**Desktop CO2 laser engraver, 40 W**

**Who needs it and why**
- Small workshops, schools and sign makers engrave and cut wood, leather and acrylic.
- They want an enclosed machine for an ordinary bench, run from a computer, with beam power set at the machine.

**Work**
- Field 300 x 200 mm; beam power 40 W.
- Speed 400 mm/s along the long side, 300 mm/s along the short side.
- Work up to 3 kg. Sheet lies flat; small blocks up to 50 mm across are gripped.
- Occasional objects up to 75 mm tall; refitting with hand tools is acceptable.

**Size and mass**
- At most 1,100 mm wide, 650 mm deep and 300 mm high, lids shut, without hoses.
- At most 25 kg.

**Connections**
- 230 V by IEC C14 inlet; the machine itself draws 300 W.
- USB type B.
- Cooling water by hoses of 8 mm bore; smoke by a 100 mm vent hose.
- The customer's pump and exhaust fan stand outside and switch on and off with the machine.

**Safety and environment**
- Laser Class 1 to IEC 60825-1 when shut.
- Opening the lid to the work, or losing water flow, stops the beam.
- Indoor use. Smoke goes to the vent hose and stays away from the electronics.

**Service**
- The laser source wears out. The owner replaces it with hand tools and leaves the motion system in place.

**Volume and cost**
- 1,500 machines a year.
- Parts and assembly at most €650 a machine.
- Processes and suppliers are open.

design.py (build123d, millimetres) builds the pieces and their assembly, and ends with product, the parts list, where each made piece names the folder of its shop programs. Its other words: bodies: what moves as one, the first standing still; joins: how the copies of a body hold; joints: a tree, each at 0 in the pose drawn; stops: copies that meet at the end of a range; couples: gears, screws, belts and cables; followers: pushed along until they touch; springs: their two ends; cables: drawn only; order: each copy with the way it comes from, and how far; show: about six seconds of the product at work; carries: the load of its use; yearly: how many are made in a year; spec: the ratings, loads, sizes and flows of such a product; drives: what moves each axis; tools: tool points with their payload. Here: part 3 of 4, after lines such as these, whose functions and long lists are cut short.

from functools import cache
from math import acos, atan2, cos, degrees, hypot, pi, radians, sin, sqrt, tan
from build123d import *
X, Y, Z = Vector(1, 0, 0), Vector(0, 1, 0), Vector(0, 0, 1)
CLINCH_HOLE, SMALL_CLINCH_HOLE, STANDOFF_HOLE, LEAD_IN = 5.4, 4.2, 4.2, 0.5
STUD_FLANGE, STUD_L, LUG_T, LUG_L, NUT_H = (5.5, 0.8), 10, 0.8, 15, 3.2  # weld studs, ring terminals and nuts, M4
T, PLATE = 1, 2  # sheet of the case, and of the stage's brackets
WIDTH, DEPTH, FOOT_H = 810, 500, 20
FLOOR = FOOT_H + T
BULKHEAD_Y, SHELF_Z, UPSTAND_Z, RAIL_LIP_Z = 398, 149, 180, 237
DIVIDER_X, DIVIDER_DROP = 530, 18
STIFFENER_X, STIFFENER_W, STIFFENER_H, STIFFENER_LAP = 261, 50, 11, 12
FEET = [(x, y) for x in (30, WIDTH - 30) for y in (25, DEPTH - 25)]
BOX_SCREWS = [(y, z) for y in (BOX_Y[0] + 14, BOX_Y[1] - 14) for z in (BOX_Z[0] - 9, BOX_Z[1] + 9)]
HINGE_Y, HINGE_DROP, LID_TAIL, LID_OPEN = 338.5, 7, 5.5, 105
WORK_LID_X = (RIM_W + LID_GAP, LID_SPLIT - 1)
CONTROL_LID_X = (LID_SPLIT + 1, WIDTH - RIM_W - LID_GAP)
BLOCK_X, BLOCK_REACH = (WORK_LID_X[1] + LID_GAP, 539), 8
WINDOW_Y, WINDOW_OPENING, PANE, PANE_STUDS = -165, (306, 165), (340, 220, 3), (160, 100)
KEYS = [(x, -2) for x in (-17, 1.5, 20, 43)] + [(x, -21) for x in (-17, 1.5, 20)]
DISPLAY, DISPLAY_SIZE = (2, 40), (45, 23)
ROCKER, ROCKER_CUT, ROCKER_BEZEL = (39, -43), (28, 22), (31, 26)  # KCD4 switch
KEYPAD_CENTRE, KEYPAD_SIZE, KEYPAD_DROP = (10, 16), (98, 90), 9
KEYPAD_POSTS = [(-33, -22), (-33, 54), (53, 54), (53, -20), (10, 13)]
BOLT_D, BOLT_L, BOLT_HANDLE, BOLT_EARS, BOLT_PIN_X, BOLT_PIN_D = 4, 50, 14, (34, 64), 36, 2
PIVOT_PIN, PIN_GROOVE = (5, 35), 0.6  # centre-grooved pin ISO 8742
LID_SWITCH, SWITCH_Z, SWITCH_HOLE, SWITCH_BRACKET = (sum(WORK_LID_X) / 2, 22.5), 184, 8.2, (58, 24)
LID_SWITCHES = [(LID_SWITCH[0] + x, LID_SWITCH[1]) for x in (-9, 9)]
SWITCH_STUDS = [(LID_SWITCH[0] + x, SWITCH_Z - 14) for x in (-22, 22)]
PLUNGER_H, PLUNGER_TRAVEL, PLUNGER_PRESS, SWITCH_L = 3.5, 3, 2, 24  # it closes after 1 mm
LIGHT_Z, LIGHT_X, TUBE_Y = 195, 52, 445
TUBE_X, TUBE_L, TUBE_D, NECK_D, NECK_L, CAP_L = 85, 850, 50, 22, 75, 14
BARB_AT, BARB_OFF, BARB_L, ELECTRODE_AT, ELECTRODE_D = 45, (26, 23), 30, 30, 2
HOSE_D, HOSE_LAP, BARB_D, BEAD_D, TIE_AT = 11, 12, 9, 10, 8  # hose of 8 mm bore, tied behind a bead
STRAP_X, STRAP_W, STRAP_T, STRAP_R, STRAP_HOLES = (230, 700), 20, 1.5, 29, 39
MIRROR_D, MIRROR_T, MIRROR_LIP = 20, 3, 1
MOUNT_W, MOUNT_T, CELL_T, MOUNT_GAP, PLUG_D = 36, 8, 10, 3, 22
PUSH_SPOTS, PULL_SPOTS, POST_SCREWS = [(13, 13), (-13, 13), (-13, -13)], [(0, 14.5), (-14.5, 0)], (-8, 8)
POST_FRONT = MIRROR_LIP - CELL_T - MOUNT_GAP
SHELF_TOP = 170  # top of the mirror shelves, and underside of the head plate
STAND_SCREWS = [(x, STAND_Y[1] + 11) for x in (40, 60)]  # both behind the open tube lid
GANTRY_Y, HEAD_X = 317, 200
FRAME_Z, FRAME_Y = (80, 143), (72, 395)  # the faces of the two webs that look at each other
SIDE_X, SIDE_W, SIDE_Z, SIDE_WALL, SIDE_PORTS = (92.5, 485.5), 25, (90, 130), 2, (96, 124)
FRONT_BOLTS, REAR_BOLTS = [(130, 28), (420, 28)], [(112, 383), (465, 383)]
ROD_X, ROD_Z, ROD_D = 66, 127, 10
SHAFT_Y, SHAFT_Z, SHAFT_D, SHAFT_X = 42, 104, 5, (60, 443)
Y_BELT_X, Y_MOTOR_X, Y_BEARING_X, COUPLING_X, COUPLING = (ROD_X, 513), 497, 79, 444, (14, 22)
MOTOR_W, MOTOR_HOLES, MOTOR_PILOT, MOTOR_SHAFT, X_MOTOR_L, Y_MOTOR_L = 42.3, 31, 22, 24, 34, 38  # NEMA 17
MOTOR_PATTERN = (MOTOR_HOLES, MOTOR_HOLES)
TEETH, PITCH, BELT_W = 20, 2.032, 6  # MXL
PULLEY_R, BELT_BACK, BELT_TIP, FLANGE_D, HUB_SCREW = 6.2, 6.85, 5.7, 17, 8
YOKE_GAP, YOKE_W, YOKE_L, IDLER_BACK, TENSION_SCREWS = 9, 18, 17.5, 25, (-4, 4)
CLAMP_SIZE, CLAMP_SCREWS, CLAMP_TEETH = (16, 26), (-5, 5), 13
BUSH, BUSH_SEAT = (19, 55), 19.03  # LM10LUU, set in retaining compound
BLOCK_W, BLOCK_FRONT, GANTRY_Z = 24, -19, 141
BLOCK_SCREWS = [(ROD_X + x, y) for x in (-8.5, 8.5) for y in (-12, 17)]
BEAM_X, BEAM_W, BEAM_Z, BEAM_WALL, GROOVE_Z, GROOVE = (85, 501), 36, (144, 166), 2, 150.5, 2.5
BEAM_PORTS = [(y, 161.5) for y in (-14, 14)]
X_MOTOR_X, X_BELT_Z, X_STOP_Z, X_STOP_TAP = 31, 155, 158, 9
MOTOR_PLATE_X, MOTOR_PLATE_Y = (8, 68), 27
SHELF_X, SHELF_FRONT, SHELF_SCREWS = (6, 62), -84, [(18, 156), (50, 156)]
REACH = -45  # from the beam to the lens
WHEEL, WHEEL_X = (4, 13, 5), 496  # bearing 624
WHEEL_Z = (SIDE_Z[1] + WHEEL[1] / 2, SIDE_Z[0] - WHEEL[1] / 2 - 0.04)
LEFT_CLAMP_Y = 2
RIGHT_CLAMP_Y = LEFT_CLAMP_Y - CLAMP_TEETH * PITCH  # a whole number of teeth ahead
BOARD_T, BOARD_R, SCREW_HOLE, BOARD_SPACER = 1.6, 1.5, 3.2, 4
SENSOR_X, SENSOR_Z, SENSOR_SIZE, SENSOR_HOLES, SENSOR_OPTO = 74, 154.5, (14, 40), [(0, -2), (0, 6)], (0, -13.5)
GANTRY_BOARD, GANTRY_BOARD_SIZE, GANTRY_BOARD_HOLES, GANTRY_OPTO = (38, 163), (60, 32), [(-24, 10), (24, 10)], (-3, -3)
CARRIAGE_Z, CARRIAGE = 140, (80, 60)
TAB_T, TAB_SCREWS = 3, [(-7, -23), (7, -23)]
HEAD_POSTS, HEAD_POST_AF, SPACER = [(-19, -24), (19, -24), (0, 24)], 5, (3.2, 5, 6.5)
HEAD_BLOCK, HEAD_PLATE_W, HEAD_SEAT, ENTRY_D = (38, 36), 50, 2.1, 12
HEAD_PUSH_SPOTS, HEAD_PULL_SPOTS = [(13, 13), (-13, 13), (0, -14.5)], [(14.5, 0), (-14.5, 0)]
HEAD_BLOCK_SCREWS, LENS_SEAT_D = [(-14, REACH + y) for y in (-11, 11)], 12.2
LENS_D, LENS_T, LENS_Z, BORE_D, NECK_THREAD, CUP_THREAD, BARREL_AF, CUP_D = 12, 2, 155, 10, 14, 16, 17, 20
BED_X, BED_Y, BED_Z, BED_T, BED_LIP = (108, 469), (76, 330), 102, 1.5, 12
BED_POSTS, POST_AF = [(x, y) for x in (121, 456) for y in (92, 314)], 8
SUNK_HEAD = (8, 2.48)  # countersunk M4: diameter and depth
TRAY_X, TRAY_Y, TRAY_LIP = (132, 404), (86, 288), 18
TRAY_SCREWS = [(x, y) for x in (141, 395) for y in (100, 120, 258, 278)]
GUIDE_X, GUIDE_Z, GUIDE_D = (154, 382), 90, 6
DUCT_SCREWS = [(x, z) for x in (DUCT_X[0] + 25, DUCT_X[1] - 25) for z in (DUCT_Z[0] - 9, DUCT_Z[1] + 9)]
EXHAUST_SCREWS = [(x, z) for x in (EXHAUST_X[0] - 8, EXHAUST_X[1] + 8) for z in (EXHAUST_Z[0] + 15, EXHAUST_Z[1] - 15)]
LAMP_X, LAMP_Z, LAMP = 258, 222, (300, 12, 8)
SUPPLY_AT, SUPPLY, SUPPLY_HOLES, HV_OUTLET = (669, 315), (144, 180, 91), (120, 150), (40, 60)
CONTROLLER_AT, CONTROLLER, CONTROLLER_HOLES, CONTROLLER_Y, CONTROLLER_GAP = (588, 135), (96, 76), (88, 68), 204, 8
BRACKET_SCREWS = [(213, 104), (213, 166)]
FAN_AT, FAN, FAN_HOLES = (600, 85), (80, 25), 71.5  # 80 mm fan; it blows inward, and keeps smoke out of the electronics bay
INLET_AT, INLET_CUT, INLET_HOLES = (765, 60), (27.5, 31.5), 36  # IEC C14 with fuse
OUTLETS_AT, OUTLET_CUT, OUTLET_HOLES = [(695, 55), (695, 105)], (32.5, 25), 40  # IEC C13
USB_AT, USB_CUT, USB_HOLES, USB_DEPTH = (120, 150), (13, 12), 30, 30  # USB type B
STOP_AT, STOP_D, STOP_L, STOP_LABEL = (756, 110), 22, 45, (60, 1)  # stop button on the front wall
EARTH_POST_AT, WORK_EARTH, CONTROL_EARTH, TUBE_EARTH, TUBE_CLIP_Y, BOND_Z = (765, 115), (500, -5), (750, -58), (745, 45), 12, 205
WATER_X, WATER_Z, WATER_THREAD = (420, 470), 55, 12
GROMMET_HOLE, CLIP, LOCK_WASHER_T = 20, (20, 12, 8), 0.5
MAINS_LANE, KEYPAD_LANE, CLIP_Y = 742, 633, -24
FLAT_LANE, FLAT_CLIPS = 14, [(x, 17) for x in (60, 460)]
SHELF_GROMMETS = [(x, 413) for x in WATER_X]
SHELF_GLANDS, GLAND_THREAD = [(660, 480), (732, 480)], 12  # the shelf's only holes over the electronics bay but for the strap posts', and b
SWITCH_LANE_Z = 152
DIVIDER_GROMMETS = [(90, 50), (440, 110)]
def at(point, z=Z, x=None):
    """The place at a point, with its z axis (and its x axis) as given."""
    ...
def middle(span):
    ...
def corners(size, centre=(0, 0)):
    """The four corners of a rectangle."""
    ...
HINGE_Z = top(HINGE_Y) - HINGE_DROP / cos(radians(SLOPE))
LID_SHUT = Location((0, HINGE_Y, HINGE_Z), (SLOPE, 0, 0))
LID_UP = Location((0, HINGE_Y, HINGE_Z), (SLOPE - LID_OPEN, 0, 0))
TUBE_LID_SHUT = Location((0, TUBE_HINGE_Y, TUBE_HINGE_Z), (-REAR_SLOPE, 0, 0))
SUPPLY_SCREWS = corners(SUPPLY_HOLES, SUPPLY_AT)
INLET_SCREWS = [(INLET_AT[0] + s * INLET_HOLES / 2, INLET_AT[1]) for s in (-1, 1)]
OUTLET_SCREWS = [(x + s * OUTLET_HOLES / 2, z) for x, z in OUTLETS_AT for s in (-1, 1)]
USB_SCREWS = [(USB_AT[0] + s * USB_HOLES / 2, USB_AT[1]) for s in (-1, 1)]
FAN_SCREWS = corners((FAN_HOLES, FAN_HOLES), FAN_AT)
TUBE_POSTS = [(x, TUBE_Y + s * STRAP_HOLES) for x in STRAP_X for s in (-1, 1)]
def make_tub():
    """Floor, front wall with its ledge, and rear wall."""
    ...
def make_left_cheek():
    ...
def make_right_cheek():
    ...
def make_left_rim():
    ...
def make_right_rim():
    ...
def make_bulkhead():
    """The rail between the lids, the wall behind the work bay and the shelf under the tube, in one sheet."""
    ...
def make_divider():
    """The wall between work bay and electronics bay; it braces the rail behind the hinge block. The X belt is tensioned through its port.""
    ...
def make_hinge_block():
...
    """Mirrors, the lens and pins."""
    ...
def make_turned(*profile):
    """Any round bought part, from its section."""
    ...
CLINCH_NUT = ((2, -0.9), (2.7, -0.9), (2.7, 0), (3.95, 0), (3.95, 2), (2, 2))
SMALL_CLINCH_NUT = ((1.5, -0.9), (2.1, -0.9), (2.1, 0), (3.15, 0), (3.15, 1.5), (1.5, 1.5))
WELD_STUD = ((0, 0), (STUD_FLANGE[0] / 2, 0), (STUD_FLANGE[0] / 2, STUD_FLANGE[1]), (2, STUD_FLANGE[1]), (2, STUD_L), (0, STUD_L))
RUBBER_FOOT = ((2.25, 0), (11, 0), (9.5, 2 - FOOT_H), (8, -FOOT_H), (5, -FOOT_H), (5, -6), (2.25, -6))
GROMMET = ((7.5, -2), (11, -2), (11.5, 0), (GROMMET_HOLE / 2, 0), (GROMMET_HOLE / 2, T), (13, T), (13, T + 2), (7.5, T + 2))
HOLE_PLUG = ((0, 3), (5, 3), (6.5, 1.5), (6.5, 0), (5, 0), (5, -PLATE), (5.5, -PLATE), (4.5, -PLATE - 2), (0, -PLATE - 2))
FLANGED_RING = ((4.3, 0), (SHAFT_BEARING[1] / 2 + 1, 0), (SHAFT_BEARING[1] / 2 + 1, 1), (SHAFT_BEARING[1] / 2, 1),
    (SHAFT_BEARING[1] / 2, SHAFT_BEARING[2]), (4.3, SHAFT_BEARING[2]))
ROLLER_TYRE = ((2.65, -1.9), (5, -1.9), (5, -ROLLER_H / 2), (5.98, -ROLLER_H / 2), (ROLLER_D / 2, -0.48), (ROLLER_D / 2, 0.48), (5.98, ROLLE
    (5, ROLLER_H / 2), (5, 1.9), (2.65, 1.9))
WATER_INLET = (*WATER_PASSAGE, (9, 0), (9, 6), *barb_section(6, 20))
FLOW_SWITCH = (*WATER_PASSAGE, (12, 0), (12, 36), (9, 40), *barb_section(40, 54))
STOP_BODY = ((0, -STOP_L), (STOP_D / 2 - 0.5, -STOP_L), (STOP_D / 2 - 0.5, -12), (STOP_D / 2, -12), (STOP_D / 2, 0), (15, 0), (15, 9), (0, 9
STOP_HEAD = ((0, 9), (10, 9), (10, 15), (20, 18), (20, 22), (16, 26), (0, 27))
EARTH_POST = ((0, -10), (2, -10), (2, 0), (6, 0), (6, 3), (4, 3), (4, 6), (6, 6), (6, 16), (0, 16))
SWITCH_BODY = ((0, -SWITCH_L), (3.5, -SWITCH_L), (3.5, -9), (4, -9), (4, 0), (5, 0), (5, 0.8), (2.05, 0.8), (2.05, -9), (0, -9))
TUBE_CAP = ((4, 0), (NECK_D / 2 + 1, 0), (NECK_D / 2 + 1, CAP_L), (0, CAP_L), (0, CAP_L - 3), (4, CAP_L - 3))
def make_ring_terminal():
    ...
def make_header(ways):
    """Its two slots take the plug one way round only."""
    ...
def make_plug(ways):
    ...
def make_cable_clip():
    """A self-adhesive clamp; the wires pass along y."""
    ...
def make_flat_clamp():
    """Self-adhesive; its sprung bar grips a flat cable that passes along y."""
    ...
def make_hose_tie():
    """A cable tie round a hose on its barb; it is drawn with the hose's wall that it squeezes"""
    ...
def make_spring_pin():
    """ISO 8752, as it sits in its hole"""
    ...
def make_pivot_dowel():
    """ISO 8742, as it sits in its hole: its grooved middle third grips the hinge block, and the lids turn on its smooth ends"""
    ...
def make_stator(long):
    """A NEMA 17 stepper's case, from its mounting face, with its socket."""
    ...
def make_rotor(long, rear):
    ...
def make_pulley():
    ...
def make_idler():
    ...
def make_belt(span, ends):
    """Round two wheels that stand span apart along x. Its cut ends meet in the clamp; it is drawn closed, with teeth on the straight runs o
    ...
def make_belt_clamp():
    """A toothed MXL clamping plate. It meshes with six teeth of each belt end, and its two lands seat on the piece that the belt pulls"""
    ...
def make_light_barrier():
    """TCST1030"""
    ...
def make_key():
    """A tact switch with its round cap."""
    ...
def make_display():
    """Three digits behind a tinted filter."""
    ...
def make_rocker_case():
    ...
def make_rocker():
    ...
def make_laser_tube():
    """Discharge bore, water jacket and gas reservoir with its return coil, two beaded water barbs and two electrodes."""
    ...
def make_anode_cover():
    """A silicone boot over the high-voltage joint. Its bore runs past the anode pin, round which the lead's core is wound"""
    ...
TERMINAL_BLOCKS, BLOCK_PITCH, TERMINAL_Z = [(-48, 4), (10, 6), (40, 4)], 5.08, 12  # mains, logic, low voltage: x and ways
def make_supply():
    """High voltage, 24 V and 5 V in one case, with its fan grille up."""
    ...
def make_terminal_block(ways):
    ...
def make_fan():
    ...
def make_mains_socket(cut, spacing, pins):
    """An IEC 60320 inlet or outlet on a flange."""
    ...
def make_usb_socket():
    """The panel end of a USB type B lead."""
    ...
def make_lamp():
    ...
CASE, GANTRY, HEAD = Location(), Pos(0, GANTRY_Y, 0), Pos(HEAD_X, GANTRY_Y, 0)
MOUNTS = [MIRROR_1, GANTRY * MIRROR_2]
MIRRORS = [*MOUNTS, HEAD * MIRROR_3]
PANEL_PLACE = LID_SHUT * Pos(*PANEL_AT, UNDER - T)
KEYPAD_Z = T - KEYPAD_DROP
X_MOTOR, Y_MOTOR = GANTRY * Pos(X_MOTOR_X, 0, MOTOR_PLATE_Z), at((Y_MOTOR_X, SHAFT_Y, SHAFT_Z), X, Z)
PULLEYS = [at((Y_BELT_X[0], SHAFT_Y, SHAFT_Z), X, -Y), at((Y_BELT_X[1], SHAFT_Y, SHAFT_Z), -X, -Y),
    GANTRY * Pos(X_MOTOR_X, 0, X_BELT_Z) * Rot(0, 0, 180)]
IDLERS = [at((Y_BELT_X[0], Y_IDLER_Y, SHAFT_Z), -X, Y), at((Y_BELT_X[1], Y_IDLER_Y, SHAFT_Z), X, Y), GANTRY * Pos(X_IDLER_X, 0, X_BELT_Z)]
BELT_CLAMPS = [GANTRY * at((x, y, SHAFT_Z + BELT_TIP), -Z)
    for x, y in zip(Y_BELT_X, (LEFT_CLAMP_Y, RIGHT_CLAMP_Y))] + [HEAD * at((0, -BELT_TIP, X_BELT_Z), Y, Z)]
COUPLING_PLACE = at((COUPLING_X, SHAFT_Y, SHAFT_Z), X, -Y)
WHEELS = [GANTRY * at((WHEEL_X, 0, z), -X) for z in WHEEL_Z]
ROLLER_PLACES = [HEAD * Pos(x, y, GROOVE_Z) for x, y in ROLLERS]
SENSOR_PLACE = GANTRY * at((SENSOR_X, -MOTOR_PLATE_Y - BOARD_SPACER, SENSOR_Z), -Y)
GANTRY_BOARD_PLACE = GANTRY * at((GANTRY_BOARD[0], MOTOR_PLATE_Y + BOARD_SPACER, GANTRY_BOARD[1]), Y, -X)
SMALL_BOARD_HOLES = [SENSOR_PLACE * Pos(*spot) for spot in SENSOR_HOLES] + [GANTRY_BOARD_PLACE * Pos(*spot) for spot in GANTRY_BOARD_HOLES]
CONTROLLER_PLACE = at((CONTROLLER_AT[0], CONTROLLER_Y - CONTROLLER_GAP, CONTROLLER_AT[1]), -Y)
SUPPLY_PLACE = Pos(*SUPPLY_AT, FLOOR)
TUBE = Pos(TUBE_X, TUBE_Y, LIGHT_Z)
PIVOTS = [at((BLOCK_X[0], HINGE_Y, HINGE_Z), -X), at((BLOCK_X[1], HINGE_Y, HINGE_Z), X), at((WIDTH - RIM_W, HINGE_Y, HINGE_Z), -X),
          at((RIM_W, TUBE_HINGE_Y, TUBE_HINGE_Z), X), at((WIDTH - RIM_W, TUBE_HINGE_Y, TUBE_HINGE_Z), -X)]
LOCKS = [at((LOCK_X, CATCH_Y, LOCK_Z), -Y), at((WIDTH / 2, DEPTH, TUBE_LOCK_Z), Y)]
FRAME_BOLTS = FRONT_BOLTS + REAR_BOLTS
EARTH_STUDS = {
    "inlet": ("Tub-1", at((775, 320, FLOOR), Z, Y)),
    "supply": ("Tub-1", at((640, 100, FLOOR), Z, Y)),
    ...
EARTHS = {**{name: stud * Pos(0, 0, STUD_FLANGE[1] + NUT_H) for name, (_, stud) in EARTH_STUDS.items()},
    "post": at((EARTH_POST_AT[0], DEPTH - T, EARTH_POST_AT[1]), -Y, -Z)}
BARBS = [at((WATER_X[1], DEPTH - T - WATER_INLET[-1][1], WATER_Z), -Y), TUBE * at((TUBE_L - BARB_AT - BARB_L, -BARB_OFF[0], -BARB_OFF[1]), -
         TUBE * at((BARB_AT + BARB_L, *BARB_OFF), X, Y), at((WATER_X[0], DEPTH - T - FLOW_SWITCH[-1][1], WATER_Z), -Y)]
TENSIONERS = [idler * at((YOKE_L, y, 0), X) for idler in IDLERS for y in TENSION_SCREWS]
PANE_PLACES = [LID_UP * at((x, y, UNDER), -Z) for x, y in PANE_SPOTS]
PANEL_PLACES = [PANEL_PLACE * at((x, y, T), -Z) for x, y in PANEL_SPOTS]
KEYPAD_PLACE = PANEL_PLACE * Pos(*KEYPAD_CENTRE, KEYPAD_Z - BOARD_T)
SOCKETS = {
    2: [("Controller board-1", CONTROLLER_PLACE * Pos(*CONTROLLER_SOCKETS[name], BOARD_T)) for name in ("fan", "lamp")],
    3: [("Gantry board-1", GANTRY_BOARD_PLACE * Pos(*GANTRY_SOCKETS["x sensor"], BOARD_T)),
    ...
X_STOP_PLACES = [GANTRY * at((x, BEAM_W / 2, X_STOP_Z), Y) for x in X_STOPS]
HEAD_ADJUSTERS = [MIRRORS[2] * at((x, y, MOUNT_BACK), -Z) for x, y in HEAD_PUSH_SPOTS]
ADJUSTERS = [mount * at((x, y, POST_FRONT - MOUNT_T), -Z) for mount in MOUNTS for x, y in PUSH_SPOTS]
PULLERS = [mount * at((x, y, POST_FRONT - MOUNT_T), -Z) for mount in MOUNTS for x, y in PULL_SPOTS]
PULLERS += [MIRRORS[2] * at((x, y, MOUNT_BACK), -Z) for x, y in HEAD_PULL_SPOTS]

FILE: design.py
SWITCH_STUD_PLACES = [at((x, T, z), Y) for x, z in SWITCH_STUDS]
CLINCH_PLACES = [  # each with the piece that it is pressed into
    *[("Tub-1", Pos(x, y, FLOOR)) for x, y in FEET],
    ("Tub-1", LOCKS[0] * at((0, 0, -2 * T), -Z)),
    ("Bulkhead-1", LOCKS[1] * at((0, 0, -2 * T), -Z)),
    *[("Bulkhead-1", at((x, y, SHELF_Z - T), -Z)) for x, y in STAND_SCREWS],
    *[("Right cheek-1", at((WIDTH - T, y, z), -X)) for y, z in BOX_SCREWS],
    *[(host, pivot * at((0, 0, -T), -Z)) for host, pivot in zip(("Right rim-1", "Left rim-1", "Right rim-1"), PIVOTS[2:])],
    *[(host, Pos(x, y, FRAME_Z[0] + PLATE)) for host, bolts in (("Front member-1", FRONT_BOLTS), ("Rear member-1", REAR_BOLTS)) for x, y in bolts],
    *[("Divider-1", at((DIVIDER_X, y, z), -X)) for y, z in BRACKET_SCREWS],
]
SMALL_CLINCH_PLACES = [
    *[(f"Idler yoke-{k // 2 + 1}", place * at((0, 0, -PLATE), -Z)) for k, place in enumerate(TENSIONERS)],
    *[("Rear member-1", at((x, y, FRAME_Z[1] - PLATE), -Z)) for x, y in FLAG_SCREWS],
    *[("Motor plate-1", GANTRY * at((x, way * (PLATE - MOTOR_PLATE_Y), z), Y * way)) for way, spots in ((1, SHELF_SCREWS), (-1, GANTRY_BOARD_SCREWS))
        for x, z in spots],
]
WELD_STUD_PLACES = [
    *EARTH_STUDS.values(),
    *[("Work lid-1", place) for place in PANE_PLACES],
    *[("Control lid-1", place) for place in PANEL_PLACES],
    *[("Tub-1", place) for place in SWITCH_STUD_PLACES],
]
STUD_PLACES = [
    *[("Bulkhead-1", Pos(x, y, SHELF_Z - T)) for x, y in TUBE_POSTS],
]
SMALL_STUD_PLACES = [("Bed-1", at((x, y, BED_Z), -Z)) for x, y in TRAY_SCREWS]
FLAT_X = GANTRY_BOARD[0] - GANTRY_SOCKETS["flat"][0]
CLIP_PLACES = [
    *[("Control lid-1", LID_SHUT * at((x, CLIP_Y, UNDER), -Z)) for x in (MAINS_LANE, KEYPAD_LANE)],
    ("Tube lid-1", TUBE_LID_SHUT * at((TUBE_EARTH[0], TUBE_CLIP_Y, UNDER), -Z)),
    *[("Tub-1", at((x, y, FLOOR), Z, Y)) for x, y in FLAT_CLIPS],
    ("Tub-1", at((400, T, SWITCH_LANE_Z), Y, Z)),
]
GROMMET_PLACES = [("Bulkhead-1", Pos(x, y, SHELF_Z - T)) for x, y in SHELF_GROMMETS] + [("Divider-1", at((DIVIDER_X, y, z), X))
    for y, z in DIVIDER_GROMMETS]


def lift(z):
    return Pos(0, 0, z)


def outside_rear(spots, proud=0):
    return [at((x, DEPTH + proud, z), Y, -X) for x, z in spots]


if __name__ == "__main__":
    support, catch, strap, liner = make_frame_support(), make_catch(), make_tube_strap(), make_tube_liner()
    side_member, sleeve, yoke, belt_clamp = make_side_member(), make_stop_sleeve(), make_idler_yoke(), make_belt_clamp()
    bed_post, tube_post, guide_rod, clamp_spring = make_bed_post(), make_tube_post(), make_guide_rod(), make_clamp_spring()
    mirror_post, tilting_plate, plug, mirror_spring = make_mirror_post(), make_tilting_plate(), make_mirror_plug(), make_mirror_spring()
    nut_3, nut_4, guard = make_nut(3, 5.5, 2.4), make_nut(4, 7, NUT_H), make_switch_guard()
    assembly = Compound(children=[
        CASE * make_tub(),  # Tub-1
        CASE * make_left_cheek(),  # Left cheek-1
        CASE * make_right_cheek(),  # Right cheek-1
        CASE * make_left_rim(),  # Left rim-1
        CASE * make_right_rim(),  # Right rim-1
        CASE * make_bulkhead(),  # Bulkhead-1
        CASE * make_divider(),  # Divider-1
        LID_SHUT * make_hinge_block(),  # Hinge block-1
        Pos(STIFFENER_X, 2, FOOT_H) * make_stiffener(),  # Stiffener-1
        *[Pos(x, y, FRAME_Z[0]) * support for x, y in FRAME_BOLTS],  # Frame support
        *[place * make_turned(*CLINCH_NUT) for _, place in CLINCH_PLACES],  # Clinch nut
        *[place * make_turned(*SMALL_CLINCH_NUT) for _, place in SMALL_CLINCH_PLACES],  # Small clinch nut
        *[place * make_disc(4, 10) for _, place in STUD_PLACES],  # Clinch stud
        *[place * make_disc(3, 8) for _, place in SMALL_STUD_PLACES],  # Small clinch stud
        *[place * make_turned(*WELD_STUD) for _, place in WELD_STUD_PLACES],  # Weld stud
        *[place * make_turned(*GROMMET) for _, place in GROMMET_PLACES],  # Grommet
        *[Pos(x, y, SHELF_Z) * make_gland() for x, y in SHELF_GLANDS],  # Gland
        *[at((x, y, SHELF_Z - T), -Z) * make_nut(GLAND_THREAD, 18, 6) for x, y in SHELF_GLANDS],  # Gland nut
        *[Pos(x, y, FOOT_H) * make_turned(*RUBBER_FOOT) for x, y in FEET],  # Foot
        *[at((x, y, FOOT_H - 6), -Z) * make_pan_screw(4, 12) for x, y in FEET],  # Foot screw
        Pos(WIDTH, 0, 0) * make_extension_hood(),  # Extension hood-1
        Pos(WIDTH, 0, 0) * make_extension_floor(),  # Extension floor-1
        *[at((WIDTH + T, y, z), X) * make_pan_screw(4, 6) for y, z in BOX_SCREWS],  # Extension screw
        CASE * make_duct_top(),  # Duct top-1
        CASE * make_duct_bottom(),  # Duct bottom-1
        *[place * make_tapping_screw(3.5, 9.5) for place in outside_rear(DUCT_SCREWS, T)],  # Duct screw
        CASE * make_exhaust_box(),  # Exhaust box-1
        at(SPIGOT_AT, Y) * make_exhaust_spigot(),  # Exhaust spigot-1
        *[place * make_tapping_screw(3.5, 9.5) for place in outside_rear(EXHAUST_SCREWS, T)],  # Exhaust screw

        LID_UP * make_work_lid(),  # Work lid-1
        LID_SHUT * make_control_lid(),  # Control lid-1
        TUBE_LID_SHUT * make_tube_lid(),  # Tube lid-1
        *[lid * Pos(middle(span), 0, 0) * catch for lid, span in ((LID_UP, WORK_LID_X), (LID_SHUT, CONTROL_LID_X))],  # Catch
        LID_UP * Pos(middle(WORK_LID_X), 0, 0) * make_baffle(),  # Baffle-1
        LID_UP * Pos(middle(WORK_LID_X), WINDOW_Y, UNDER - PANE[2]) * make_window(),  # Window-1
        *[place * lift(PANE[2]) * make_flange_nut() for place in PANE_PLACES],  # Window nut
        LID_UP * make_bolt_bracket(),  # Bolt bracket-1
        LID_UP * Pos(BOLT_X, 0, 0) * make_spring_bolt(),  # Spring bolt-1
        LID_UP * at((BOLT_PIN_X, 4, 0), -Y, Z) * make_spring_pin(),  # Bolt pin-1
        LID_UP * at((BOLT_PIN_X + BOLT_PIN_D / 2, 0, 0), X) * make_bolt_spring(),  # Bolt spring-1
        at((middle(BLOCK_X) - PIVOT_PIN[1] / 2, HINGE_Y, HINGE_Z), X) * make_pivot_dowel(),  # Pivot dowel-1
        *[place * make_pivot_screw() for place in PIVOTS[2:]],  # Pivot screw
        *[place * lift(0.25) * make_ring(5.3, 10, 1) for place in PIVOTS],  # Pivot washer
        LID_UP * at((WORK_LID_X[0], 0, 0), -X) * make_ring(4.3, 9, 1),  # Bolt washer-1
        *[place * make_button_screw(4, 8) for place in LOCKS],  # Lock screw
        PANEL_PLACE * make_panel(),  # Panel-1
        PANEL_PLACE * lift(T) * make_overlay(),  # Overlay-1
        *[place * lift(T) * make_flange_nut() for place in PANEL_PLACES],  # Panel nut
        *[PANEL_PLACE * at((x, y, T), -Z) * make_ring(3, STANDOFF_HOLE, KEYPAD_DROP) for x, y in KEYPAD_POSTS],  # Keypad standoff
        KEYPAD_PLACE * make_keypad_board(),  # Keypad board-1
        *[PANEL_PLACE * at((x, y, KEYPAD_Z - BOARD_T), -Z) * make_pan_screw(3, 6) for x, y in KEYPAD_POSTS],  # Keypad screw
        *[PANEL_PLACE * Pos(x, y, KEYPAD_Z) * make_key() for x, y in KEYS],  # Key
        PANEL_PLACE * Pos(*DISPLAY, KEYPAD_Z) * make_display(),  # Display-1
        PANEL_PLACE * Pos(*ROCKER, T) * make_rocker_case(),  # Mains switch-1
        PANEL_PLACE * Pos(*ROCKER, T) * make_rocker(),  # Mains rocker-1
        CASE * make_switch_bracket(),  # Switch bracket-1
        *[place * lift(BED_T) * make_flange_nut() for place in SWITCH_STUD_PLACES],  # Switch bracket nut
        *[Pos(x, y, SWITCH_Z) * guard for x, y in LID_SWITCHES],  # Switch guard
        *[Pos(x, y, SWITCH_SEAT) * make_turned(*SWITCH_BODY) for x, y in LID_SWITCHES],  # Lid switch
        *[Pos(x, y, SWITCH_SEAT + PLUNGER_H - 9) * make_disc(4, 9) for x, y in LID_SWITCHES],  # Lid switch plunger
        *[at((x, y, SWITCH_Z - BED_T), -Z) * make_nut(8, 11, 2) for x, y in LID_SWITCHES],  # Lid switch nut

        CASE * make_front_member(),  # Front member-1
        CASE * make_rear_member(),  # Rear member-1
        *[at((x, FRAME_Y[0], middle(SIDE_Z)), Y) * side_member for x in SIDE_X],  # Side member
        *[at((x, y, z), way) * make_pan_screw(4, 12) for y, way in ((FRAME_Y[0] - 2 * PLATE, -Y), (FRAME_Y[1] + PLATE, Y)) for x, z in SIDE_SCREWS],  # Frame screw
        *[at((x, y, FRAME_Z[0] - PLATE), -Z) * make_cap_screw(4, 8) for x, y in FRAME_BOLTS],  # Frame bolt
        *[Pos(x, y, FRAME_Z[1]) * make_turned(*HOLE_PLUG) for x, y in FRAME_BOLTS],  # Hole plug
        at((ROD_X, FRAME_Y[0], ROD_Z), Y) * make_y_rod(),  # Y rod-1
        *[at((ROD_X, y, ROD_Z), way) * make_pan_screw(4, 10) for y, way in ((FRAME_Y[0] - PLATE, -Y), (FRAME_Y[1] + PLATE, Y))],  # Rod screw

        *[at((ROD_X, y, ROD_Z), way) * sleeve for y, way in zip(FRAME_Y, (Y, -Y))],  # Stop sleeve
        CASE * make_y_flag(),  # Y flag-1
        *[Pos(x, y, FRAME_Z[1] + PLATE) * make_pan_screw(3, 6) for x, y in FLAG_SCREWS],  # Flag screw
        CASE * make_y_motor_bracket(),  # Y motor bracket-1
        CASE * make_bearing_bracket(),  # Bearing bracket-1
        Y_MOTOR * make_stator(Y_MOTOR_L),  # Y motor-1
        Y_MOTOR * make_rotor(Y_MOTOR_L, 14),  # Y rotor-1
        X_MOTOR * make_stator(X_MOTOR_L),  # X motor-1
        X_MOTOR * make_rotor(X_MOTOR_L, -1),  # X rotor-1
        *[motor * Pos(x, y, PLATE) * make_pan_screw(3, 6) for motor in (Y_MOTOR, X_MOTOR) for x, y in corners(MOTOR_PATTERN)],  # Motor screw
        at((SHAFT_X[0], SHAFT_Y, SHAFT_Z), X) * make_cross_shaft(),  # Cross shaft-1
        COUPLING_PLACE * make_coupling(),  # Coupling-1
        at((Y_BEARING_X - 1, SHAFT_Y, SHAFT_Z), X) * make_turned(*FLANGED_RING),  # Shaft bearing-1
        at((Y_BEARING_X - 1, SHAFT_Y, SHAFT_Z), X) * make_ring(SHAFT_BEARING[0], 8.5, SHAFT_BEARING[2]),  # Shaft bearing ring-1
        *[place * make_pulley() for place in PULLEYS],  # Pulley
        *[place * at((SHAFT_D / 2 + 4, 0, z), X) * make_set_screw() for place, z in [(p, HUB_SCREW) for p in PULLEYS] + [(COUPLING_PLACE, z) for z in COUPLING_SCREWS]],  # Set screw
        *[place * yoke for place in IDLERS],  # Idler yoke
        *[place * make_idler() for place in IDLERS],  # Idler
        *[place * lift(-YOKE_GAP / 2) * make_ring(3.05, 5, YOKE_GAP) for place in IDLERS],  # Idler hub
        *[place * lift(YOKE_GAP / 2 + PLATE) * make_button_screw(3, 16) for place in IDLERS],  # Idler axle
        *[place * at((0, 0, -YOKE_GAP / 2 - PLATE), -Z) * nut_3 for place in IDLERS],  # Idler nut
        *[place * lift(IDLER_BACK - YOKE_L + PLATE) * make_cap_screw(3, 16) for place in TENSIONERS],  # Tension screw
        *[place * mirror_spring for place in TENSIONERS],  # Tension spring
        *[at((x, SHAFT_Y, SHAFT_Z), X, Y) * make_belt(Y_IDLER_Y - SHAFT_Y, GANTRY_Y + LEFT_CLAMP_Y - SHAFT_Y) for x in Y_BELT_X],  # Y belt
        GANTRY * Pos(X_MOTOR_X, 0, X_BELT_Z) * make_belt(X_IDLER_X - X_MOTOR_X, HEAD_X - X_MOTOR_X),  # X belt-1
        *[place * belt_clamp for place in BELT_CLAMPS],  # Belt clamp
        *[place * Pos(x, 0, PLATE) * make_pan_screw(3, 8) for place in BELT_CLAMPS[:2] for x in CLAMP_SCREWS],  # Y belt screw
        *[GANTRY * Pos(Y_BELT_X[1] + x, RIGHT_CLAMP_Y, BELT_TOP + PLATE) * Rot(0, 0, 90) * nut_3 for x in CLAMP_SCREWS],  # Y belt nut
        *[BELT_CLAMPS[2] * Pos(x, 0, PLATE) * make_pan_screw(3, 6) for x in CLAMP_SCREWS],  # X belt screw

        GANTRY * make_bushing_block(),  # Bushing block-1
        GANTRY * at((ROD_X, BLOCK_FRONT, ROD_Z), Y) * make_ring(ROD_D + 0.04, *BUSH),  # Ball bushing-1
        GANTRY * make_left_end_plate(),  # Left end plate-1
        GANTRY * make_right_end_plate(),  # Right end plate-1
        GANTRY * Pos(BEAM_X[0], 0, 0) * make_beam(),  # Beam-1
        *[GANTRY * at((x, y, z), way) * make_cap_screw(3, 10) for x, way in ((BEAM_X[0] - PLATE, -X), (BEAM_X[1] + PLATE, X)) for y, z in BEAM_PORTS],  # Beam screw
        *[place * make_ring(*SPACER) for place in X_STOP_PLACES],  # Stop spacer
        *[place * lift(SPACER[2]) * make_cap_screw(3, 12) for place in X_STOP_PLACES],  # Stop screw
        *[GANTRY * Pos(x, y, MOTOR_PLATE_Z) * make_cap_screw(3, 6) for x, y in BLOCK_SCREWS[2:]],  # End plate screw
        *[GANTRY * Pos(x, y, MOTOR_PLATE_Z + PLATE) * make_cap_screw(3, 8) for x, y in BLOCK_SCREWS[:2]],  # Motor plate screw
        *[place * make_ring(7, *WHEEL[1:]) for place in WHEELS],  # Wheel
        *[place * make_ring(WHEEL[0], 6.9, WHEEL[2]) for place in WHEELS],  # Wheel ring
        *[place * lift(WHEEL_X - BEAM_X[1]) * make_ring(4.2, 6.5, BEAM_X[1] - WHEEL_X) for place in WHEELS],  # Wheel spacer
        *[place * lift(WHEEL[2]) * make_cap_screw(4, 16) for place in WHEELS],  # Wheel screw
        *[GANTRY * at((BEAM_X[1] + PLATE, 0, z), X) * nut_4 for z in WHEEL_Z],  # Wheel nut
        GANTRY * make_motor_plate(),  # Motor plate-1
        GANTRY * make_mirror_shelf(),  # Mirror shelf-1
        *[GANTRY * at((x, -MOTOR_PLATE_Y - PLATE, z), -Y) * make_cap_screw(3, 6) for x, z in SHELF_SCREWS],  # Shelf screw
        SENSOR_PLACE * make_sensor_board(),  # Sensor board-1
        GANTRY_BOARD_PLACE * make_gantry_board(),  # Gantry board-1
        GANTRY_BOARD_PLACE * Pos(*FLAT_CLAMP_AT, BOARD_T) * make_flat_clamp(),  # Flat cable clamp-1
        *[place * make_light_barrier() for place in (SENSOR_PLACE * Pos(*SENSOR_OPTO, BOARD_T) * Rot(0, 0, 90), GANTRY_BOARD_PLACE * Pos(*GANTRY_OPTO, BOARD_T))],  # Home sensor
        *[place * lift(-BOARD_SPACER) * make_ring(3.2, 6, BOARD_SPACER) for place in SMALL_BOARD_HOLES],  # Board spacer
        *[place * lift(BOARD_T) * make_pan_screw(3, 10) for place in SMALL_BOARD_HOLES],  # Board screw
        *[place * at((0, 0, -BOARD_SPACER - PLATE), -Z) * nut_3 for place in SMALL_BOARD_HOLES[:2]],  # Sensor nut

        HEAD * make_carriage(),  # Carriage-1
        HEAD * make_belt_tab(),  # Belt tab-1
        *[HEAD * Pos(x, y, CARRIAGE_Z + PLATE) * make_cap_screw(3, 5) for x, y in TAB_SCREWS],  # Tab screw
        *[place * make_turned(*ROLLER_TYRE) for place in ROLLER_PLACES],  # Roller
        *[place * lift(-2) * make_ring(3.05, 5.2, 4) for place in ROLLER_PLACES],  # Roller hub
        *[place * lift(CARRIAGE_Z + PLATE - GROOVE_Z) * make_ring(*SPACER) for place in ROLLER_PLACES],  # Roller spacer
        *[place * lift(2) * make_button_screw(3, 16) for place in ROLLER_PLACES],  # Roller screw
        *[place * at((0, 0, CARRIAGE_Z - GROOVE_Z), -Z) * nut_3 for place in ROLLER_PLACES],  # Roller nut
        *[HEAD * Pos(x, y, CARRIAGE_Z + PLATE) * make_nut(3, HEAD_POST_AF, SHELF_TOP - CARRIAGE_Z - PLATE) for x, y in HEAD_POSTS],  # Head standoff
        *[HEAD * at((x, y, z), way) * make_cap_screw(3, 8) for z, way in ((CARRIAGE_Z, -Z), (HEAD_BASE, Z)) for x, y in HEAD_POSTS],  # Standoff screw
        HEAD * make_head_plate(),  # Head plate-1
        HEAD * make_head_block(),  # Head block-1
        *[HEAD * at((x, y, SHELF_TOP), -Z) * make_cap_screw(3, 8) for x, y in HEAD_BLOCK_SCREWS],  # Head block screw
        HEAD * Pos(0, REACH, 0) * make_lens_tube(),  # Lens tube-1
        HEAD * Pos(0, REACH, 0) * make_lens_cup(),  # Lens cup-1
        HEAD * Pos(0, REACH, LENS_Z) * make_disc(LENS_D, LENS_T),  # Lens-1
        MIRRORS[2] * make_head_mirror_plate(),  # Head mirror plate-1

        CASE * make_mirror_stand(),  # Mirror stand-1
        *[Pos(x, y, SHELF_Z + PLATE) * make_pan_screw(4, 8) for x, y in STAND_SCREWS],  # Stand screw
        *[mount * mirror_post for mount in MOUNTS],  # Mirror post
        *[mount * at((x, POST_Y[0] - PLATE, POST_FRONT - MOUNT_T / 2), -Y) * make_cap_screw(3, 8) for mount in MOUNTS for x in POST_SCREWS],  # Post screw
        *[mount * tilting_plate for mount in MOUNTS],  # Tilting plate
        *[place * lift(-MIRROR_T) * make_disc(MIRROR_D, MIRROR_T) for place in MIRRORS],  # Mirror
        *[place * lift(-MIRROR_T) * plug for place in MIRRORS],  # Mirror plug
        *[place * lift(THUMB_L - z) * make_thumb_screw() for group, z in ((ADJUSTERS, MOUNT_T + MOUNT_GAP + SCREW_SEAT), (HEAD_ADJUSTERS, HEAD_SEAT - MOUNT_BACK)) for place in group],  # Adjusting screw
        *[place * nut_3 for place in ADJUSTERS + HEAD_ADJUSTERS],  # Lock nut
        *[place * mirror_spring for place in PULLERS],  # Mirror spring
        *[place * lift(MIRROR_SPRING[4]) * make_cap_screw(3, 25) for place in PULLERS],  # Pull screw

        TUBE * make_laser_tube(),  # Laser tube-1
        *[TUBE * at((x, 0, 0), way) * make_turned(*TUBE_CAP) for x, way in ((0, X), (TUBE_L, -X))],  # Tube mirror cap
        TUBE * at((TUBE_L - ELECTRODE_AT, NECK_D / 2 + 7, 0), X, Y) * Rot(0, 0, -90) * make_anode_cover(),  # Anode cover-1
        *[at((x, TUBE_Y, LIGHT_Z), X) * liner for x in STRAP_X],  # Tube liner
        *[at((x, TUBE_Y, LIGHT_Z), way) * strap for way in (-Z, Z) for x in STRAP_X],  # Tube strap
        *[Pos(x, y, SHELF_Z) * tube_post for x, y in TUBE_POSTS],  # Tube post
        *[Pos(x, y, LIGHT_Z + STRAP_T) * make_pan_screw(4, 10) for x, y in TUBE_POSTS[1::2]],  # Strap screw
        *[Pos(x, y, LIGHT_Z) * make_hook_screw() for x, y in TUBE_POSTS[::2]],  # Hook screw

        CASE * make_bed(),  # Bed-1
        *[Pos(x, y, FLOOR) * bed_post for x, y in BED_POSTS],  # Bed post
        *[at((x, y, FOOT_H), -Z) * make_pan_screw(4, 10) for x, y in BED_POSTS],  # Bed screw
        *[Pos(x, y, BED_Z) * make_sunk_screw() for x, y in BED_POSTS],  # Sunk screw
        CASE * make_clamp_frame(),  # Clamp frame-1
        *[at((x, y, TRAY_Z - T), -Z) * nut_3 for x, y in TRAY_SCREWS],  # Clamp frame nut
        CASE * make_clamp_jaw(),  # Clamp jaw-1
        at((GUIDE_X[0], JAW_Y[0], GUIDE_Z), Y) * make_jaw_bush(),  # Jaw bush-1
        *[at((x, TRAY_Y[0] + T, GUIDE_Z), Y) * guide_rod for x in GUIDE_X],  # Guide rod
        *[at((x, TRAY_Y[0] + T, GUIDE_Z), Y) * clamp_spring for x in GUIDE_X],  # Clamp spring
        *[at((x, y, GUIDE_Z), way) * make_pan_screw(3, 8) for y, way in zip(TRAY_Y, (-Y, Y)) for x in GUIDE_X],  # Guide screw

        SUPPLY_PLACE * make_supply(),  # Supply-1
        *[SUPPLY_PLACE * Pos(x, 7.5 - SUPPLY[1] / 2, TERMINAL_Z - 5) * make_terminal_block(ways) for x, ways in TERMINAL_BLOCKS[::2]],  # Four-way terminal
        SUPPLY_PLACE * Pos(TERMINAL_BLOCKS[1][0], 7.5 - SUPPLY[1] / 2, TERMINAL_Z - 5) * make_terminal_block(TERMINAL_BLOCKS[1][1]),  # Six-way terminal-1
        *[at((x, y, FOOT_H), -Z) * make_pan_screw(4, 6) for x, y in SUPPLY_SCREWS],  # Supply screw
        CASE * make_controller_bracket(),  # Controller bracket-1
        *[at((DIVIDER_X + T + BED_T, y, z), X) * make_pan_screw(4, 6) for y, z in BRACKET_SCREWS],  # Bracket screw
        *[at((x, CONTROLLER_Y, z), -Y) * make_ring(3, STANDOFF_HOLE, CONTROLLER_GAP) for x, z in CONTROLLER_POSTS],  # Controller standoff
        CONTROLLER_PLACE * make_controller_board(),  # Controller board-1
        *[CONTROLLER_PLACE * Pos(x, y, BOARD_T) * make_pan_screw(3, 6) for x, y in corners(CONTROLLER_HOLES)],  # Controller screw
        at((FAN_AT[0], DEPTH - T, FAN_AT[1]), -Y) * make_fan(),  # Fan-1
        *[place * make_tapping_screw(4.8, 9.5) for place in outside_rear(FAN_SCREWS)],  # Fan screw
        outside_rear([INLET_AT])[0] * make_mains_socket(INLET_CUT, INLET_HOLES, True),  # Mains inlet-1
        *[place * make_mains_socket(OUTLET_CUT, OUTLET_HOLES, False) for place in outside_rear(OUTLETS_AT)],  # Accessory outlet
        *[place * make_tapping_screw(2.9, 9.5) for place in outside_rear(INLET_SCREWS + OUTLET_SCREWS, 3)],  # Socket screw
        outside_rear([EARTH_POST_AT])[0] * make_turned(*EARTH_POST),  # Earth post-1
        *[EARTHS[name] * lift(-NUT_H) * nut_4 for name in EARTH_STUDS],  # Earth seat nut
        *[place * make_ring_terminal() for place in EARTHS.values()],  # Earth lug
        *[place * lift(LUG_T) * make_ring(4.3, 8, LOCK_WASHER_T) for place in EARTHS.values()],  # Earth washer
        *[place * lift(LUG_T + LOCK_WASHER_T) * nut_4 for place in EARTHS.values()],  # Earth nut
        at((WIDTH - T, *USB_AT), X) * make_usb_socket(),  # USB socket-1
        *[at((WIDTH, y, z), X) * make_pan_screw(3, 6) for y, z in USB_SCREWS],  # USB screw
        at((STOP_AT[0], 0, STOP_AT[1]), -Y) * make_ring(STOP_D + 0.4, *STOP_LABEL),  # Stop label-1
        at((STOP_AT[0], -STOP_LABEL[1], STOP_AT[1]), -Y) * make_turned(*STOP_BODY),  # Stop button-1
        at((STOP_AT[0], -STOP_LABEL[1], STOP_AT[1]), -Y) * make_turned(*STOP_HEAD),  # Stop head-1
        at((STOP_AT[0], T, STOP_AT[1]), Y) * make_nut(STOP_D, 27, 4),  # Stop button nut-1
        at((WATER_X[0], DEPTH - T, WATER_Z), -Y) * make_turned(*FLOW_SWITCH),  # Flow switch-1
        at((WATER_X[1], DEPTH - T, WATER_Z), -Y) * make_turned(*WATER_INLET),  # Water inlet-1
        *[place * make_nut(WATER_THREAD, 18, 5.7) for place in outside_rear([(x, WATER_Z) for x in WATER_X])],  # Water nut
        *[place * lift(-TIE_AT) * make_hose_tie() for place in BARBS],  # Hose tie
        *[place * make_header(2) for _, place in SOCKETS[2]],  # Two-way header
        *[place * make_plug(2) for _, place in SOCKETS[2]],  # Two-way plug
        *[place * make_header(3) for _, place in SOCKETS[3]],  # Three-way header
        *[place * make_plug(3) for _, place in SOCKETS[3]],  # Three-way plug
        *[place * make_header(4) for _, place in SOCKETS[4]],  # Four-way header
        *[place * make_plug(4) for _, place in SOCKETS[4]],  # Four-way plug
        SOCKETS[5][0][1] * make_header(5),  # Five-way header-1
        SOCKETS[5][0][1] * make_plug(5),  # Five-way plug-1
        *[place * make_cable_clip() for _, place in CLIP_PLACES],  # Cable clip
        at((LAMP_X, BULKHEAD_Y - T, LAMP_Z), -Y) * make_lamp(),  # Lamp-1
    ])


# ---- What the pieces are

BLUE, WHITE, BRONZE, GOLD, BLACK = "#1f4fae paint", "#e9ebee paint", "#454022 anodised aluminium", "#c2a23c anodised aluminium", "black paint"
STEEL, SHEET_ALUMINIUM, BAR_ALUMINIUM, PROFILE = "steel DC01", "aluminium 5052-H32", "aluminium 6061-T6", "aluminium 6063-T6"
MADE = [
    (STEEL, BLUE, "Tub, Left cheek, Right cheek, Left rim, Right rim, Bulkhead, Divider, Stiffener, Frame support"),
    ("mild steel S235", BLUE, "Hinge block"),
    (STEEL, WHITE, "Work lid, Control lid, Tube lid, Catch, Bolt bracket, Extension hood, Extension floor, Duct top, Duct bottom, Controller bracket"),
    (STEEL, WHITE, "Baffle, Exhaust box, Exhaust spigot"),
    (STEEL, "zinc steel", "Panel, Y flag, Y motor bracket, Bearing bracket, Idler yoke, Switch bracket, Tube strap, Clamp frame"),
    (STEEL, "blackened steel", "Left end plate, Right end plate, Motor plate, Carriage, Belt tab"),
    (SHEET_ALUMINIUM, BRONZE, "Front member, Rear member"),
    (SHEET_ALUMINIUM, "#4572ad anodised aluminium", "Bed"),
    (SHEET_ALUMINIUM, "aluminium", "Clamp jaw, Head plate, Mirror shelf, Mirror stand"),
    (PROFILE, BRONZE, "Side member"),
    (PROFILE, "#1d1c19 anodised aluminium", "Beam"),
    (BAR_ALUMINIUM, "aluminium", "Bushing block, Coupling, Mirror post, Tilting plate, Mirror plug, Bed post, Tube post, Switch guard"),
    (BAR_ALUMINIUM, GOLD, "Head block, Head mirror plate, Lens tube, Lens cup"),
    ("hardened shaft steel", "chrome", "Y rod"),
    ("stainless steel 303", "stainless steel", "Guide rod, Cross shaft"),
    ("steel C45", "zinc steel", "Spring bolt"),
    ("stainless steel 304", "stainless steel", "Bolt spring, Mirror spring, Clamp spring"),
    ("brass C260", "brass", "Jaw bush"),
    ("foam", "#e6e3d8 plastic", "Tube liner"),
    ("PVC", "#e6e3d8 plastic", "Stop sleeve"),
    ("acrylic", "#b98b50 plastic", "Window"),  # shipped in its backing paper
    ("PET", "#b4b6ba plastic", "Overlay"),
    ("FR4", "#1c8a5c plastic", "Controller board, Keypad board, Gantry board, Sensor board"),
]
# Set screws, pivot screws, hook screws, the lens tube, and the fixing screws of stage, gantry and head take thread-locking compound.
# Adjusting screws have lock nuts; tension screws and pull screws are never tight, and their springs keep them from turning.
STANDARD = {
    "CLINCH M4": "Clinch nut", "CLINCH M3": "Small clinch nut", "STUD M4x10": "Clinch stud", "STANDOFF M3x9": "Keypad standoff",
    "STANDOFF M3x8": "Controller standoff", "STUD M3x8": "Small clinch stud",
    "GLAND M12": "Gland", "ISO4035 M12x1.5": "Gland nut",
    "ISO7045 M4x6": "Extension screw, Supply screw, Bracket screw", "ISO7045 M4x8": "Stand screw",
    "ISO7045 M4x10": "Rod screw, Strap screw, Bed screw", "ISO7045 M4x12": "Foot screw, Frame screw",
    "ISO7045 M3x6": "Flag screw, Keypad screw, Motor screw, X belt screw, Controller screw, USB screw", "ISO7045 M3x8": "Y belt screw, Guide screw",
    "ISO7045 M3x10": "Board screw",
    "ISO4762 M3x5": "Tab screw", "ISO4762 M3x6": "End plate screw, Shelf screw", "ISO4762 M3x8": "Motor plate screw, Standoff screw, Post screw, Head block screw",
    "ISO4762 M3x10": "Beam screw", "ISO4762 M3x12": "Stop screw",
    "ISO4762 M3x16": "Tension screw", "ISO4762 M3x25": "Pull screw", "ISO4762 M4x8": "Frame bolt", "ISO4762 M4x16": "Wheel screw",
    "ISO7380 M3x16": "Idler axle, Roller screw", "ISO7380 M4x8": "Lock screw", "ISO4026 M3x4": "Set screw",
    "TAPPING 2.9x9.5": "Socket screw", "TAPPING 3.5x9.5": "Duct screw, Exhaust screw", "TAPPING 4.8x9.5": "Fan screw",
    "ISO4032 M3": "Idler nut, Y belt nut, Sensor nut, Roller nut, Lock nut, Clamp frame nut", "ISO4032 M4": "Earth seat nut, Earth nut, Wheel nut",
    "ISO4035 M12x1": "Water nut",
    "NYLON M5": "Pivot washer", "BEARING 624": "Wheel, Wheel ring",
}


def thread(male, d, pitch, start, end):
    return {"male": male, "d": d, "pitch": pitch, "from": list(start), "to": list(end)}


def unit(name, material, finish, grams, *threads):
    return {"bought": name, "material": material, "finish": finish, "grams": grams, **({"threads": list(threads)} if threads else {})}


MOTOR_THREADS = [thread(False, 3, 0.5, (x, y, 0), (x, y, -5)) for x, y in corners(MOTOR_PATTERN)]
Y_STEPPER, X_STEPPER = "stepper motor NEMA 17, 0.9 degree, 1 A, 0.3 N m, double shaft", "stepper motor NEMA 17, 0.9 degree, 0.6 A, 0.2 N m"
SUPPLY_NAME = "CO2 laser power supply 230 V 300 W, 11 kV 20 mA, 24 V 2 A, 5 V 1 A, with fan"
TUBE_NAME = "sealed CO2 laser tube 40 W, 850 x 50, water cooled"
ROCKER_NAME, PLUNGER_NAME = "rocker switch KCD4, two poles, 250 V 16 A", "plunger switch M8, normally open, 1 A, travel 3, force 1.5 N"
STOP_NAME = "stop button 22 mm, latching mushroom head 40 mm, two normally closed contacts, 250 V 10 A"
WAYS = {2: "Two-way", 3: "Three-way", 4: "Four-way", 5: "Five-way"}
BOUGHT = {
    "Y motor": unit(Y_STEPPER, "steel", BLACK, 215, *MOTOR_THREADS), "Y rotor": unit(Y_STEPPER, "steel", "steel", 65),
    "X motor": unit(X_STEPPER, "steel", BLACK, 170, *MOTOR_THREADS), "X rotor": unit(X_STEPPER, "steel", "steel", 50),
    "Pulley": unit("timing pulley MXL, 20 teeth, bore 5", "aluminium", "aluminium", 6, thread(False, 3, 0.5, (7, 0, HUB_SCREW), (2.5, 0, HUB_SCREW))),
    "Idler": unit("idler pulley MXL, 20 teeth, on shielded ball bearings, bore 3", "aluminium", "aluminium", 4),
    "Idler hub": unit("idler pulley MXL, 20 teeth, on shielded ball bearings, bore 3", "steel", "steel", 1),
    "Y belt": unit(f"timing belt MXL, 6 wide, cut {2 * (Y_IDLER_Y - SHAFT_Y) + TEETH * PITCH:.0f} long", "rubber", "black rubber", 6),
    "X belt": unit(f"timing belt MXL, 6 wide, cut {2 * (X_IDLER_X - X_MOTOR_X) + TEETH * PITCH:.0f} long", "rubber", "black rubber", 8),
    "Belt clamp": unit("toothed clamping plate for timing belt MXL, 6 wide", "aluminium", "aluminium", 3),
    "Shaft bearing": unit("flanged ball bearing F625ZZ", "steel", "steel", 4),
    "Shaft bearing ring": unit("flanged ball bearing F625ZZ", "steel", "steel", 1.5),
    "Ball bushing": unit("linear ball bearing LM10LUU", "steel", "steel", 62),
    "Roller": unit("V roller 16 x 5, acetal tyre on ball bearing 623ZZ", "acetal (POM)", "#dcdde0 plastic", 2),
    "Roller hub": unit("V roller 16 x 5, acetal tyre on ball bearing 623ZZ", "steel", "steel", 0.5),
    **dict.fromkeys(("Roller spacer", "Stop spacer"), unit("spacer 3.2 x 5 x 6.5", "brass", "brass", 0.6)),
    "Wheel spacer": unit("spacer 4.2 x 6.5 x 5", "brass", "brass", 1),
    "Board spacer": unit("spacer 3.2 x 6 x 4", "PA6", "white plastic", 0.1),
    "Head standoff": unit("hexagon standoff M3 x 28", "brass", "brass", 3.5, thread(False, 3, 0.5, (0, 0, 0), (0, 0, 28))),
    "Adjusting screw": unit("knurled adjusting screw M3 x 20, head 8", "brass", "brass", 2.7, thread(True, 3, 0.5, (0, 0, 0), (0, 0, -THUMB_L))),
    "Pivot screw": unit("shoulder screw 5 x 3, M4", "stainless steel", "stainless steel", 2, thread(True, 4, 0.7, (0, 0, 0), (0, 0, -5))),
    "Hook screw": unit("slotted shoulder screw DIN 923, M4 x 2", "steel", "zinc steel", 2, thread(True, 4, 0.7, (0, 0, 0), (0, 0, -6))),
    "Sunk screw": unit("countersunk screw ISO 10642, M4 x 10", "steel", "zinc steel", 1, thread(True, 4, 0.7, (0, 0, -SUNK_HEAD[1]), (0, 0, -10))),
    **dict.fromkeys(("Window nut", "Panel nut", "Switch bracket nut"), unit("flange nut M4", "steel", "zinc steel", 1.2,
        thread(False, 4, 0.7, (0, 0, 0), (0, 0, FLANGE_NUT_H)))),
    "Weld stud": unit("weld stud ISO 13918 PT, M4 x 10", "steel", "zinc steel", 1, thread(True, 4, 0.7, (0, 0, STUD_FLANGE[1]), (0, 0, STUD_L))),
    **{f"{word} {half}": unit(f"keyed connector JST XH, {ways} ways, 3 A", "PA6 V0", "white plastic", 0.1 * ways) for ways, word in WAYS.items()
        for half in ("header", "plug")},
    "Bolt washer": unit("self-adhesive nylon washer 4.3 x 9 x 1", "PA6", "white plastic", 0.1),
    "Bolt pin": unit("slotted spring pin ISO 8752, 2 x 8", "spring steel", "blackened steel", 0.1),
    "Pivot dowel": unit("centre-grooved pin ISO 8742, 5 x 35", "steel", "zinc steel", 5.4),
    "Earth washer": unit("toothed lock washer DIN 6797 M4", "spring steel", "zinc steel", 0.1),
    "Cable clip": unit("self-adhesive cable clamp 20 x 7", "PA6", "white plastic", 1),
    "Hose tie": unit("cable tie 3.6 wide", "PA6", "white plastic", 0.2),
    "Flat cable clamp": unit("self-adhesive flat cable clamp, 13 wide", "PA6", "white plastic", 0.7),
    "Mirror": unit("gold-coated silicon mirror 20 x 3", "silicon", "gold", 2.2),
    "Lens": unit("zinc selenide lens 12, focus 50.8", "glass", "#e0b030 plastic", 1.2),
    "Laser tube": unit(TUBE_NAME, "glass", "clear", 820), "Tube mirror cap": unit(TUBE_NAME, "brass", "brass", 35),
    "Anode cover": unit("high-voltage boot, 40 kV", "silicone", "#e6e3d8 plastic", 4),
    "Supply": unit(SUPPLY_NAME, "aluminium", "#1f78d0 paint", 1300,
        *[thread(False, 4, 0.7, (x, y, 0), (x, y, 6.5)) for x, y in corners(SUPPLY_HOLES)]),
    "Four-way terminal": unit(SUPPLY_NAME, "PA6 V0", "#58a878 plastic", 7), "Six-way terminal": unit(SUPPLY_NAME, "PA6 V0", "#58a878 plastic", 10),
    "Fan": unit("fan 80 x 25, 24 V 2 W", "PBT-GF30 V0", "black plastic", 75),
    "Lamp": unit("LED bar lamp 24 V 4 W, self-adhesive", "PC", "#d8d8dc plastic", 30),
    "Mains inlet": unit("mains inlet IEC C14 with fuse T4A", "PA6 V0", "black plastic", 20),
    "Accessory outlet": unit("mains outlet IEC C13", "PA6 V0", "black plastic", 14),
    "Mains switch": unit(ROCKER_NAME, "PA6 V0", "black plastic", 11), "Mains rocker": unit(ROCKER_NAME, "PC V0", "#c0202a plastic", 3),
    "Lid switch": unit(PLUNGER_NAME, "PA6", "#d0d2d6 plastic", 4, thread(True, 8, 0.75, (0, 0, 0), (0, 0, -9))),
    "Lid switch plunger": unit(PLUNGER_NAME, "PA6", "#d0d2d6 plastic", 0.2),
    "Lid switch nut": unit("panel nut M8 x 0.75", "brass", "chrome", 1, thread(False, 8, 0.75, (0, 0, 0), (0, 0, 2))),
    "Stop button": unit(STOP_NAME, "PA6 V0", "black plastic", 35, thread(True, STOP_D, 1, (0, 0, 0), (0, 0, -12))),
    "Stop head": unit(STOP_NAME, "PA6 V0", "#c0202a plastic", 12),
    "Stop button nut": unit("panel nut M22 x 1", "brass", "chrome", 8, thread(False, STOP_D, 1, (0, 0, 0), (0, 0, 4))),
    "Stop label": unit("yellow legend ring 60, for 22 mm buttons", "PVC", "#d8c020 plastic", 3),
    "Key": unit("tact switch 6 x 6 with round cap", "PA6", "#4a9bd0 plastic", 0.8),
    "Display": unit("LED display, three digits, common cathode, with filter", "PC", "#9cc4de plastic", 8),
    "Home sensor": unit("slotted optical sensor TCST1030", "PC", "black plastic", 0.4),
    "USB socket": unit("USB type B panel lead", "PVC", "black plastic", 20,
        *[thread(False, 3, 0.5, (x, 0, 0), (x, 0, -8)) for x in (-USB_HOLES / 2, USB_HOLES / 2)]),
    "Earth post": unit("earth binding post M4", "brass", "chrome", 14, thread(True, 4, 0.7, (0, 0, 0), (0, 0, -10))),
    "Earth lug": unit("ring terminal M4", "copper", "tin", 1),
    "Flow switch": unit("water flow switch, reed contact, M12 x 1, barbs for 8 mm hose", "acetal (POM)", "white plastic", 30,
        thread(True, WATER_THREAD, 1, (0, 0, 0), (0, 0, -10))),
    "Water inlet": unit("bulkhead barb for 8 mm hose, M12 x 1", "brass", "brass", 28, thread(True, WATER_THREAD, 1, (0, 0, 0), (0, 0, -10))),
    "Grommet": unit("grommet for a 20 mm hole", "rubber", "black rubber", 2),
    "Hole plug": unit("hole plug 10", "LDPE", "white plastic", 0.6),
    "Foot": unit("rubber foot 22 x 20 with steel washer", "rubber", "black rubber", 7),
}
PIECES = {
    **{name: {"folder": name.lower().replace(" ", "_"), "material": material, "finish": finish} for material, finish, names in MADE
        for name in names.split(", ")},
    **{name: {"bought": size} for size, names in STANDARD.items() for name in names.split(", ")},
    **BOUGHT,
}
PIECES["Tension spring"] = dict(PIECES["Mirror spring"])
PIECES["Lock screw"]["finish"] = "blackened steel"
PIECES["Lock nut"]["finish"] = "brass"
CELL_THREAD = thread(False, PLUG_D, 1, (0, 0, MOUNT_BACK), (0, 0, MOUNT_BACK + CELL_THREAD_L))

for name, threads in {
    "Tilting plate": [CELL_THREAD, *[thread(False, 3, 0.5, (x, y, MOUNT_BACK), (x, y, MIRROR_LIP)) for x, y in PULL_SPOTS]],
    "Head mirror plate": [CELL_THREAD, *[thread(False, 3, 0.5, (x, y, MOUNT_BACK), (x, y, MIRROR_LIP)) for x, y in HEAD_PUSH_SPOTS]],
    "Mirror post": [*[thread(False, 3, 0.5, (x, y, POST_FRONT), (x, y, POST_FRONT - MOUNT_T)) for x, y in PUSH_SPOTS],
                    *[thread(False, 3, 0.5, *[(x, POST_Y[0] + y, POST_FRONT - MOUNT_T / 2) for y in (0, POST_THREAD)]) for x in POST_SCREWS]],
    "Mirror plug": [thread(True, PLUG_D, 1, (0, 0, -PLUG_NOSE[1]), (0, 0, -PLUG_L))],
    "Head block": [thread(False, NECK_THREAD, 1, (0, REACH, HEAD_BASE), (0, REACH, HEAD_BASE + NECK_DEPTH)),
                   *[thread(False, 3, 0.5, (HEAD_SLOPE * Pos(*xy)).position, (HEAD_SLOPE * Pos(*xy, -HEAD_THREAD)).position) for xy in HEAD_PULL_SPOTS],
                   *[thread(False, 3, 0.5, (x, y, HEAD_BASE), (x, y, HEAD_BASE + HEAD_THREAD)) for x, y in HEAD_BLOCK_SCREWS]],
    "Lens tube": [thread(True, d, 1, (0, 0, z0), (0, 0, z1)) for d, (z0, z1) in ((CUP_THREAD, LOWER_THREAD), (NECK_THREAD, UPPER_THREAD))],
    "Lens cup": [thread(False, CUP_THREAD, 1, (0, 0, CUP_Z[1]), (0, 0, CUP_Z[1] - CUP_THREAD_L))],
}.items():
    PIECES[name]["threads"] = threads


def some(names, *numbers):
    """Copies by their numbers; without numbers, the first of each name."""
    return [f"{name}-{k}" for name in names.split(", ") for k in numbers or (1,)]


def run(names, first, last):
    return some(names, *range(first, last + 1))


def hosted(name, places, *hosts):
    return [f"{name}-{k + 1}" for k, (host, _) in enumerate(places) if host in hosts]


def earth_set(name):
    """Ring terminal, toothed washer and nut of an earth point; on a weld stud a second nut is the terminal's seat."""
    return some("Earth seat nut, " * (name in EARTH_STUDS) + "Earth lug, Earth washer, Earth nut", list(EARTHS).index(name) + 1)


def connectors(board):
    """Header and plug of each socket on a board, with its place."""
    return [(some(f"{word} header, {word} plug", k + 1), place) for ways, word in WAYS.items()
        for k, (host, place) in enumerate(SOCKETS[ways]) if host == board]


def plugged(*boards):
    return [copy for board in boards for pair, _ in connectors(board) for copy in pair]
